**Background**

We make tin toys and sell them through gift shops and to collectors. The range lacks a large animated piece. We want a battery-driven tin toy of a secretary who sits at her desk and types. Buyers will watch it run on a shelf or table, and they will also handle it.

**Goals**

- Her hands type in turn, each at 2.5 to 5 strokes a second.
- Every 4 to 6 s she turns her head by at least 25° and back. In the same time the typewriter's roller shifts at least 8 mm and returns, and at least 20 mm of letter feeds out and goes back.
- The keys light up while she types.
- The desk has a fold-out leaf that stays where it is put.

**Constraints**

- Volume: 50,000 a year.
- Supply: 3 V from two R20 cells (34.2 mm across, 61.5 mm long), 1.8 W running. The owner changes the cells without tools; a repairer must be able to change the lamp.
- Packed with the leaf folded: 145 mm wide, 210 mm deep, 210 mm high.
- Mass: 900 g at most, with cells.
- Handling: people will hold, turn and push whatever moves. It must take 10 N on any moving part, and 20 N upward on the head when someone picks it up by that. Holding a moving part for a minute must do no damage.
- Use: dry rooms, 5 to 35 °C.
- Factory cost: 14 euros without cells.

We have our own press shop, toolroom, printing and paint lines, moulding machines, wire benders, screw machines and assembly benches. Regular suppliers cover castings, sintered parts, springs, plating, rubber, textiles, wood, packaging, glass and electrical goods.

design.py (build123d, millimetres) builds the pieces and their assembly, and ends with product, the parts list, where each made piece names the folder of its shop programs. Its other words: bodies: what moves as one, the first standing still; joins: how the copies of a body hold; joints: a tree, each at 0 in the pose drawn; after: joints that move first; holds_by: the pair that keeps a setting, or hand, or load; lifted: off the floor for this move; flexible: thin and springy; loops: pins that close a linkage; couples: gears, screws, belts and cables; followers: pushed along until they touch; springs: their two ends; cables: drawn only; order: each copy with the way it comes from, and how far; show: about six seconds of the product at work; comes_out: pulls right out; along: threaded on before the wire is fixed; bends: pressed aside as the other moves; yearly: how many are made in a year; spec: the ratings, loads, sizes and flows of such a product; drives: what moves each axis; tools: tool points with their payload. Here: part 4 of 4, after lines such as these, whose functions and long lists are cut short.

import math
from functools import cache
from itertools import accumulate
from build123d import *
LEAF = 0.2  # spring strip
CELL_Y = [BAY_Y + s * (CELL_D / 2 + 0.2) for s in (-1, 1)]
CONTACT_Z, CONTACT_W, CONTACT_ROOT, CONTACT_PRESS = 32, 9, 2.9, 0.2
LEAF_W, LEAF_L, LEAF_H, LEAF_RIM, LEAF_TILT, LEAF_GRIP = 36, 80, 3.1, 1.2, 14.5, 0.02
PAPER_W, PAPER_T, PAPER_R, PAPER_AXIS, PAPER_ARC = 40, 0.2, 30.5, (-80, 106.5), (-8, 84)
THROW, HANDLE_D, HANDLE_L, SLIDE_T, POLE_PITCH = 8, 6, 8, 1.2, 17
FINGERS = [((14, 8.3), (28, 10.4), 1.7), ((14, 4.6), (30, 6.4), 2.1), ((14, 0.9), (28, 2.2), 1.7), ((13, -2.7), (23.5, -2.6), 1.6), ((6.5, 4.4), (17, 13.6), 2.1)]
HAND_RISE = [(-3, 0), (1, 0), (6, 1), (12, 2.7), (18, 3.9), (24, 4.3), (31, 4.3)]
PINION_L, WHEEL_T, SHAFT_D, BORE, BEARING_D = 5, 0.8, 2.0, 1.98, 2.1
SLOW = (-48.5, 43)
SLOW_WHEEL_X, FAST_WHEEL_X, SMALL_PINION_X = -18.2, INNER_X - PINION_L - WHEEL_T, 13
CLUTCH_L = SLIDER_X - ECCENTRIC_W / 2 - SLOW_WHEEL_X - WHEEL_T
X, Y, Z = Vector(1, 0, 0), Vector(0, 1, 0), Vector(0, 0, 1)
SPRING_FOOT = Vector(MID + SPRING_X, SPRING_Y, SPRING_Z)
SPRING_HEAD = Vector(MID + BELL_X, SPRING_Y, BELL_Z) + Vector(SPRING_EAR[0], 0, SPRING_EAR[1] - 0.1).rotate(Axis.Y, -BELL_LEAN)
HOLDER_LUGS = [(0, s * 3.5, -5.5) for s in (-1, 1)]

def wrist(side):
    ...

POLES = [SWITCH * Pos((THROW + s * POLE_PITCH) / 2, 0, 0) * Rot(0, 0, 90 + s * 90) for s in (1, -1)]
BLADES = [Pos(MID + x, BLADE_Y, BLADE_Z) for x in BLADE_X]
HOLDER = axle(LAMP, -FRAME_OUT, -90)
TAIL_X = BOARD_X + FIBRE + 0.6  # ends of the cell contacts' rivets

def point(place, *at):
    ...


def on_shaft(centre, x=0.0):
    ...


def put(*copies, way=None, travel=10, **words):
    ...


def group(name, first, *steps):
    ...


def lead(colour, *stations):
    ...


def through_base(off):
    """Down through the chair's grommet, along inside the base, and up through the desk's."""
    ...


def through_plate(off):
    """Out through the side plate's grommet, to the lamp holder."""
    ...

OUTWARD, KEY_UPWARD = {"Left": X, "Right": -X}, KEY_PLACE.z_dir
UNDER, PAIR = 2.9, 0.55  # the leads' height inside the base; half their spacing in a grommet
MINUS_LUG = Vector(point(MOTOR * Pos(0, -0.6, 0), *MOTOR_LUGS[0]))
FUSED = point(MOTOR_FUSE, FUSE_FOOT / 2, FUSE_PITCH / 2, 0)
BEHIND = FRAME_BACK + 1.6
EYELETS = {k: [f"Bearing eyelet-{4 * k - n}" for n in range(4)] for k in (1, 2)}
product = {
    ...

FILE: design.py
    "springs": [{"copy": "Return spring-1", "from": ["frame", list(SPRING_FOOT)], "to": ["bell crank", list(SPRING_HEAD)]},
                {"copy": "Clutch spring-1", "from": ["last wheel", on_shaft(SLOW, SLOW_WHEEL_X + WHEEL_T)], "to": ["slow shaft", on_shaft(SLOW, SLOW_WHEEL_X + WHEEL_T + CLUTCH_L)]}],
    "bends": [*[[f"Flasher blade-{k}", "Flasher cam-1"] for k in (1, 2)], *[["Switch wiper-1", f"Contact rivet-{k}"] for k in (7, 8)],
              *[[f"Cell contact-{k}", f"Cell-{2 - k % 2}"] for k in (1, 2, 3, 4)]],
    "tools": [{"on": f"{side} hand-1", "at": point(wrist(way.X), -way.X * FINGERS[1][1][1], -FINGERS[1][1][0], HAND_RISE[-1][1]), "payload_kg": 0} for side, way in OUTWARD.items()],
    # One rail: 3 V from two D cells in series through the fuse, 0.6 A running and 1.5 A at stall, in leads of 0.14 mm2. The switch breaks the plus lead and is the only stop.
    # Motor, 0.4 A: red from the switch through its own fuse, yellow back to the cells. That fuse holds 0.5 A and trips at 1 A, so a held hand leaves no more than 2 W in the winding.
    # Bulb, 0.2 A: from ahead of the motor's fuse, through the flasher's two blades, to the motor's minus lug. No brakes, encoders or sensors.
    "cables": [
        lead("red", ((-TAIL_X, CELL_Y[0], CONTACT_Z), -X), ((-43, 44, 29), (0, 1, -0.4)), (point(POLES[0], 5.5, 0, -LEAF), -X)),
        lead("red", (point(POLES[1], 5.5, 0, -LEAF), X), ((-45.5, 46, 19), -Y), *through_base(-PAIR), ((-6, -11.6, 14), X), ((5, -11, 12.6), X), (FUSED, (1, -1, -0.3))),
        lead("yellow", ((-TAIL_X, CELL_Y[1], CONTACT_Z), -X), ((-42, 52, 21), (0, -1, -0.5)), *through_base(PAIR), ((-7.5, -13.9, 13), X), (MINUS_LUG, (1, 0, -1))),
        lead("red", (FUSED, (1, 0.5, 0.5)), ((15, BEHIND, 20), Z), ((0, BEHIND, 54), (-0.6, 0, 1)), (point(BLADES[1], 0, 5.6, 0), Z)),
        lead("red", (point(BLADES[0], 0, 5.2, LEAF), Z), ((-18, -22, 74.5), -Y), ((-14.5, -38, 79), (0, -1, 1)), *through_plate(-PAIR), (point(HOLDER, *HOLDER_LUGS[0]), Y)),
        lead("yellow", (MINUS_LUG, Z), ((-14, BEHIND, 30), Z), ((-14, BEHIND, 68), Z), ((-14, -22, 75), -Y), ((-13, -38, 80), (0, -1, 1)), *through_plate(PAIR),
             ((-33, -37, 87), Y), (point(HOLDER, *HOLDER_LUGS[1]), (1, 0.6, 0))),
    ],
    "order": [
        put("Base tray-1"), put("Grommet-1", "Grommet-2", way=Z),
        *[step for k, way in ((1, X), (2, -X)) for step in (
            group(f"cell end {k}", f"End board-{k}", put(f"Cell contact-{2 * k - 1}", f"Cell contact-{2 * k}", way=way), put(f"Contact rivet-{2 * k - 1}", f"Contact rivet-{2 * k}", way=way)),
            put(f"@cell end {k}", way=Z))],
        put("Fuse-1", way=X),
        put("Battery box-1", way=Z, travel=45), put("Cell ribbon-1", in_place="threaded"),
        group("crown shaft", "Crown shaft-1", put("Crown wheel-1", way=-X, travel=30), put("Crown spacer-1", way=-X, travel=20), put("Small pinion-2", way=X, travel=15), put("Push-on washer-4", way=X)),
        group("fast shaft", "Fast shaft-1", put("Wheel-1", way=X, travel=15), put("Large pinion-1", way=X, travel=15), put("Flasher cam-1", way=-X, travel=25)),
        group("idler shaft", "Idler shaft-1", put("Wheel-2", way=X), put("Large pinion-2", way=-X)),
        group("slow shaft", "Slow shaft-1", put("Eccentric-1", way=X, travel=50), *[put(f"Clutch {name}-1", way=-X, travel=25) for name in ("spring", "wheel", "collar")]),
        group("flasher", "Flasher board-1", put("Flasher blade-1", "Flasher blade-2", way=Z), put("Contact rivet-5", "Contact rivet-6", way=Z)),
        *[group(f"side plate {k}", f"Side plate-{k}", put(*EYELETS[k], way=way)) for k, way in ((1, -X), (2, X))],
        # Every rivet is closed on a loose piece, where an anvil reaches it.
        group("front wall", "Front wall-1", put("Shoulder rivet-1", way=-Y)),
        group("bell crank", "Bell crank-1", put("Crank bush-1", way=-Y)),
        group("motor bracket", "Motor bracket-1", put("@flasher", way=Z, travel=6), put("Board rivet-1", "Board rivet-2", way=Z, travel=6),
              put("Motor-1", "Motor shaft-1", way=-Z, travel=15), put("Motor screw-1", "Motor screw-2", way=Z), put("Small pinion-1", way=Z), put("Motor fuse-1", way=Y)),
        # One side plate lies flat. Bracket and wall are tabbed into it, and the shafts stand in its eyelets; a comb holds them upright for the other plate.
        group("gearbox", "@side plate 2",
              put("@idler shaft", way=-X, travel=50), put("@fast shaft", path=[[-6, 0, 0], [0, 0, 14], [-50, 0, 0]]),
              put("@motor bracket", way=-X, travel=50), put("@crown shaft", path=[[-3.5, 0, 0], [0, -6, -4], [-50, 0, 0]]),
              put("Head slider-1", way=-Y, travel=70), put("@front wall", way=-X, travel=50, aside={"Head slider-1": [0, 5.4, 0]}), put("@slow shaft", way=-X, travel=65),
              put("Paper carrier-1", way=-X, travel=20), put("@side plate 1", way=-X, travel=20),
              put("Arm cam-2", "Snail cam-1", "Lamp holder-1", "Grommet-3", way=-X, travel=15), put("Arm cam-1", "Paper crank-1", way=X),
              put("Bulb-1", way=X, travel=12), put("@bell crank", way=-Y, travel=35), put("Push-on washer-9", way=-Y), put("Return spring-1", way=-Y)),
        put("@gearbox", way=Z, travel=40),
        group("switch board", "Switch board-1", put("Solder tag-1", "Solder tag-2", way=X), put("Contact rivet-7", "Contact rivet-8", way=-X)),
        group("switch knob", "Switch knob-1", put("Switch wiper-1", way=X)),
        group("switch", "Switch plate-1", put("@switch knob", way=X, travel=16), put("@switch board", way=X)),
        group("right chair arm", "Right chair arm-1", put("@switch", way=-X)),
        put("@right chair arm", way=Z, travel=40), put("Left chair arm-1", way=Z, travel=40),
        group("torso", "Torso back-1", put("Torso front-1", way=-Y)),
        group("figure", "Skirt-1", put("@torso", way=Z)),
        group("neck rod", "Neck rod-1", put("Neck spacer-1", way=Z, travel=90)),
        group("sitter", "Seat-1", put("Back roll-1", way=Z), put("@neck rod", way=-Z, travel=130), put("Push-on washer-3", way=Z, travel=85), put("@figure", way=Z, travel=100),
              put("Neck plug-1", way=Z, travel=15)),
        put("@sitter", way=Z, travel=55),
        put("Knee panel-1", way=Z, travel=130),
        *[step for k, (side, way) in enumerate(OUTWARD.items(), 1) for step in (put(f"{side} wire-1", way=way, travel=25), put(f"Wire washer-{k}", way=-way, travel=3))],
        put("Paper link-1", way=X), put("Push-on washer-5", "Push-on washer-6", way=X), put("Paper link-2", way=-X), put("Push-on washer-7", "Push-on washer-8", way=-X),
        group("platen", "Platen-1", put("Platen plug-1", way=X), put("Left knob-1", way=X)),
        group("hood", "Typewriter hood-1", put("Keys-1", way=KEY_UPWARD), put("Keyboard-1", way=KEY_UPWARD)),
        group("typewriter", "Typewriter body-1", put("@hood", way=Z, travel=15), put("Platen ring-1", way=-Z, travel=45), put("@platen", way=X, travel=100), put("Right knob-1", way=-X)),
        group("desk", "Desk wall-1", put("Leaf pin-1", way=-Y, travel=70), put("Desk leaf-1", way=(1, 0, 1)), put("Desk top-1", way=Z)),
        put("@desk", way=Z, travel=120),
        # Hooks and fork stand in plain sight over the desk, the hooks held under their notches by the cams. With the left knob home, the ring drops into the fork.
        put("@typewriter", way=Z, travel=45),
        put("Letter-1", turn={"at": on_shaft(PAPER_AXIS), "axis": [1, 0, 0], "angle": 50}, way=Z, travel=20),
        put("Shoulder pin-1", way=X, travel=50),
        *[step for k, (side, way) in enumerate(OUTWARD.items(), 1) for step in (
            group(f"sleeve {k}", f"{side} inner sleeve-1", put(f"Shoulder bush-{k}", way=way)),
            put(f"@sleeve {k}", way=way, travel=15), put(f"Push-on washer-{k}", way=way), put(f"{side} hand-1", way=way, travel=25), put(f"{side} outer sleeve-1", way=way))],
        group("head", "Head-1", put("Hair-1", in_place="threaded"), put("Hair tie-1", in_place="tied")),
        put("@head", way=Z, travel=45),  # warmed, so that its lip stretches
        put("Cell-1", "Cell-2", way=-Z, travel=40),  # the owner loads them through the door
        group("bottom", "Bottom plate-1", put("Battery door-1", way=-Z), put("Hinge pin-1", way=Y, travel=70), put("Door catch-1", way=-Z), put("Catch rivet-1", way=Z)),
        put("@bottom", way=-Z),
    ],
    "show": [{"move": {"switch": THROW}, "seconds": 0.4}, {"light": True, "seconds": 0.1}, {"move": {"last wheel": 360, "clutch": 0}, "seconds": 4.8, "steady": True},
             {"move": {"switch": 0}, "seconds": 0.4}, {"light": False, "seconds": 0.1}, {"move": {"leaf": -LEAF_TILT - 60}, "seconds": 0.6}],
    "spec": {"grams": 576 + 2 * 90, "size": [160, 180, 190], "volts": 3, "watts": 1.8},
}
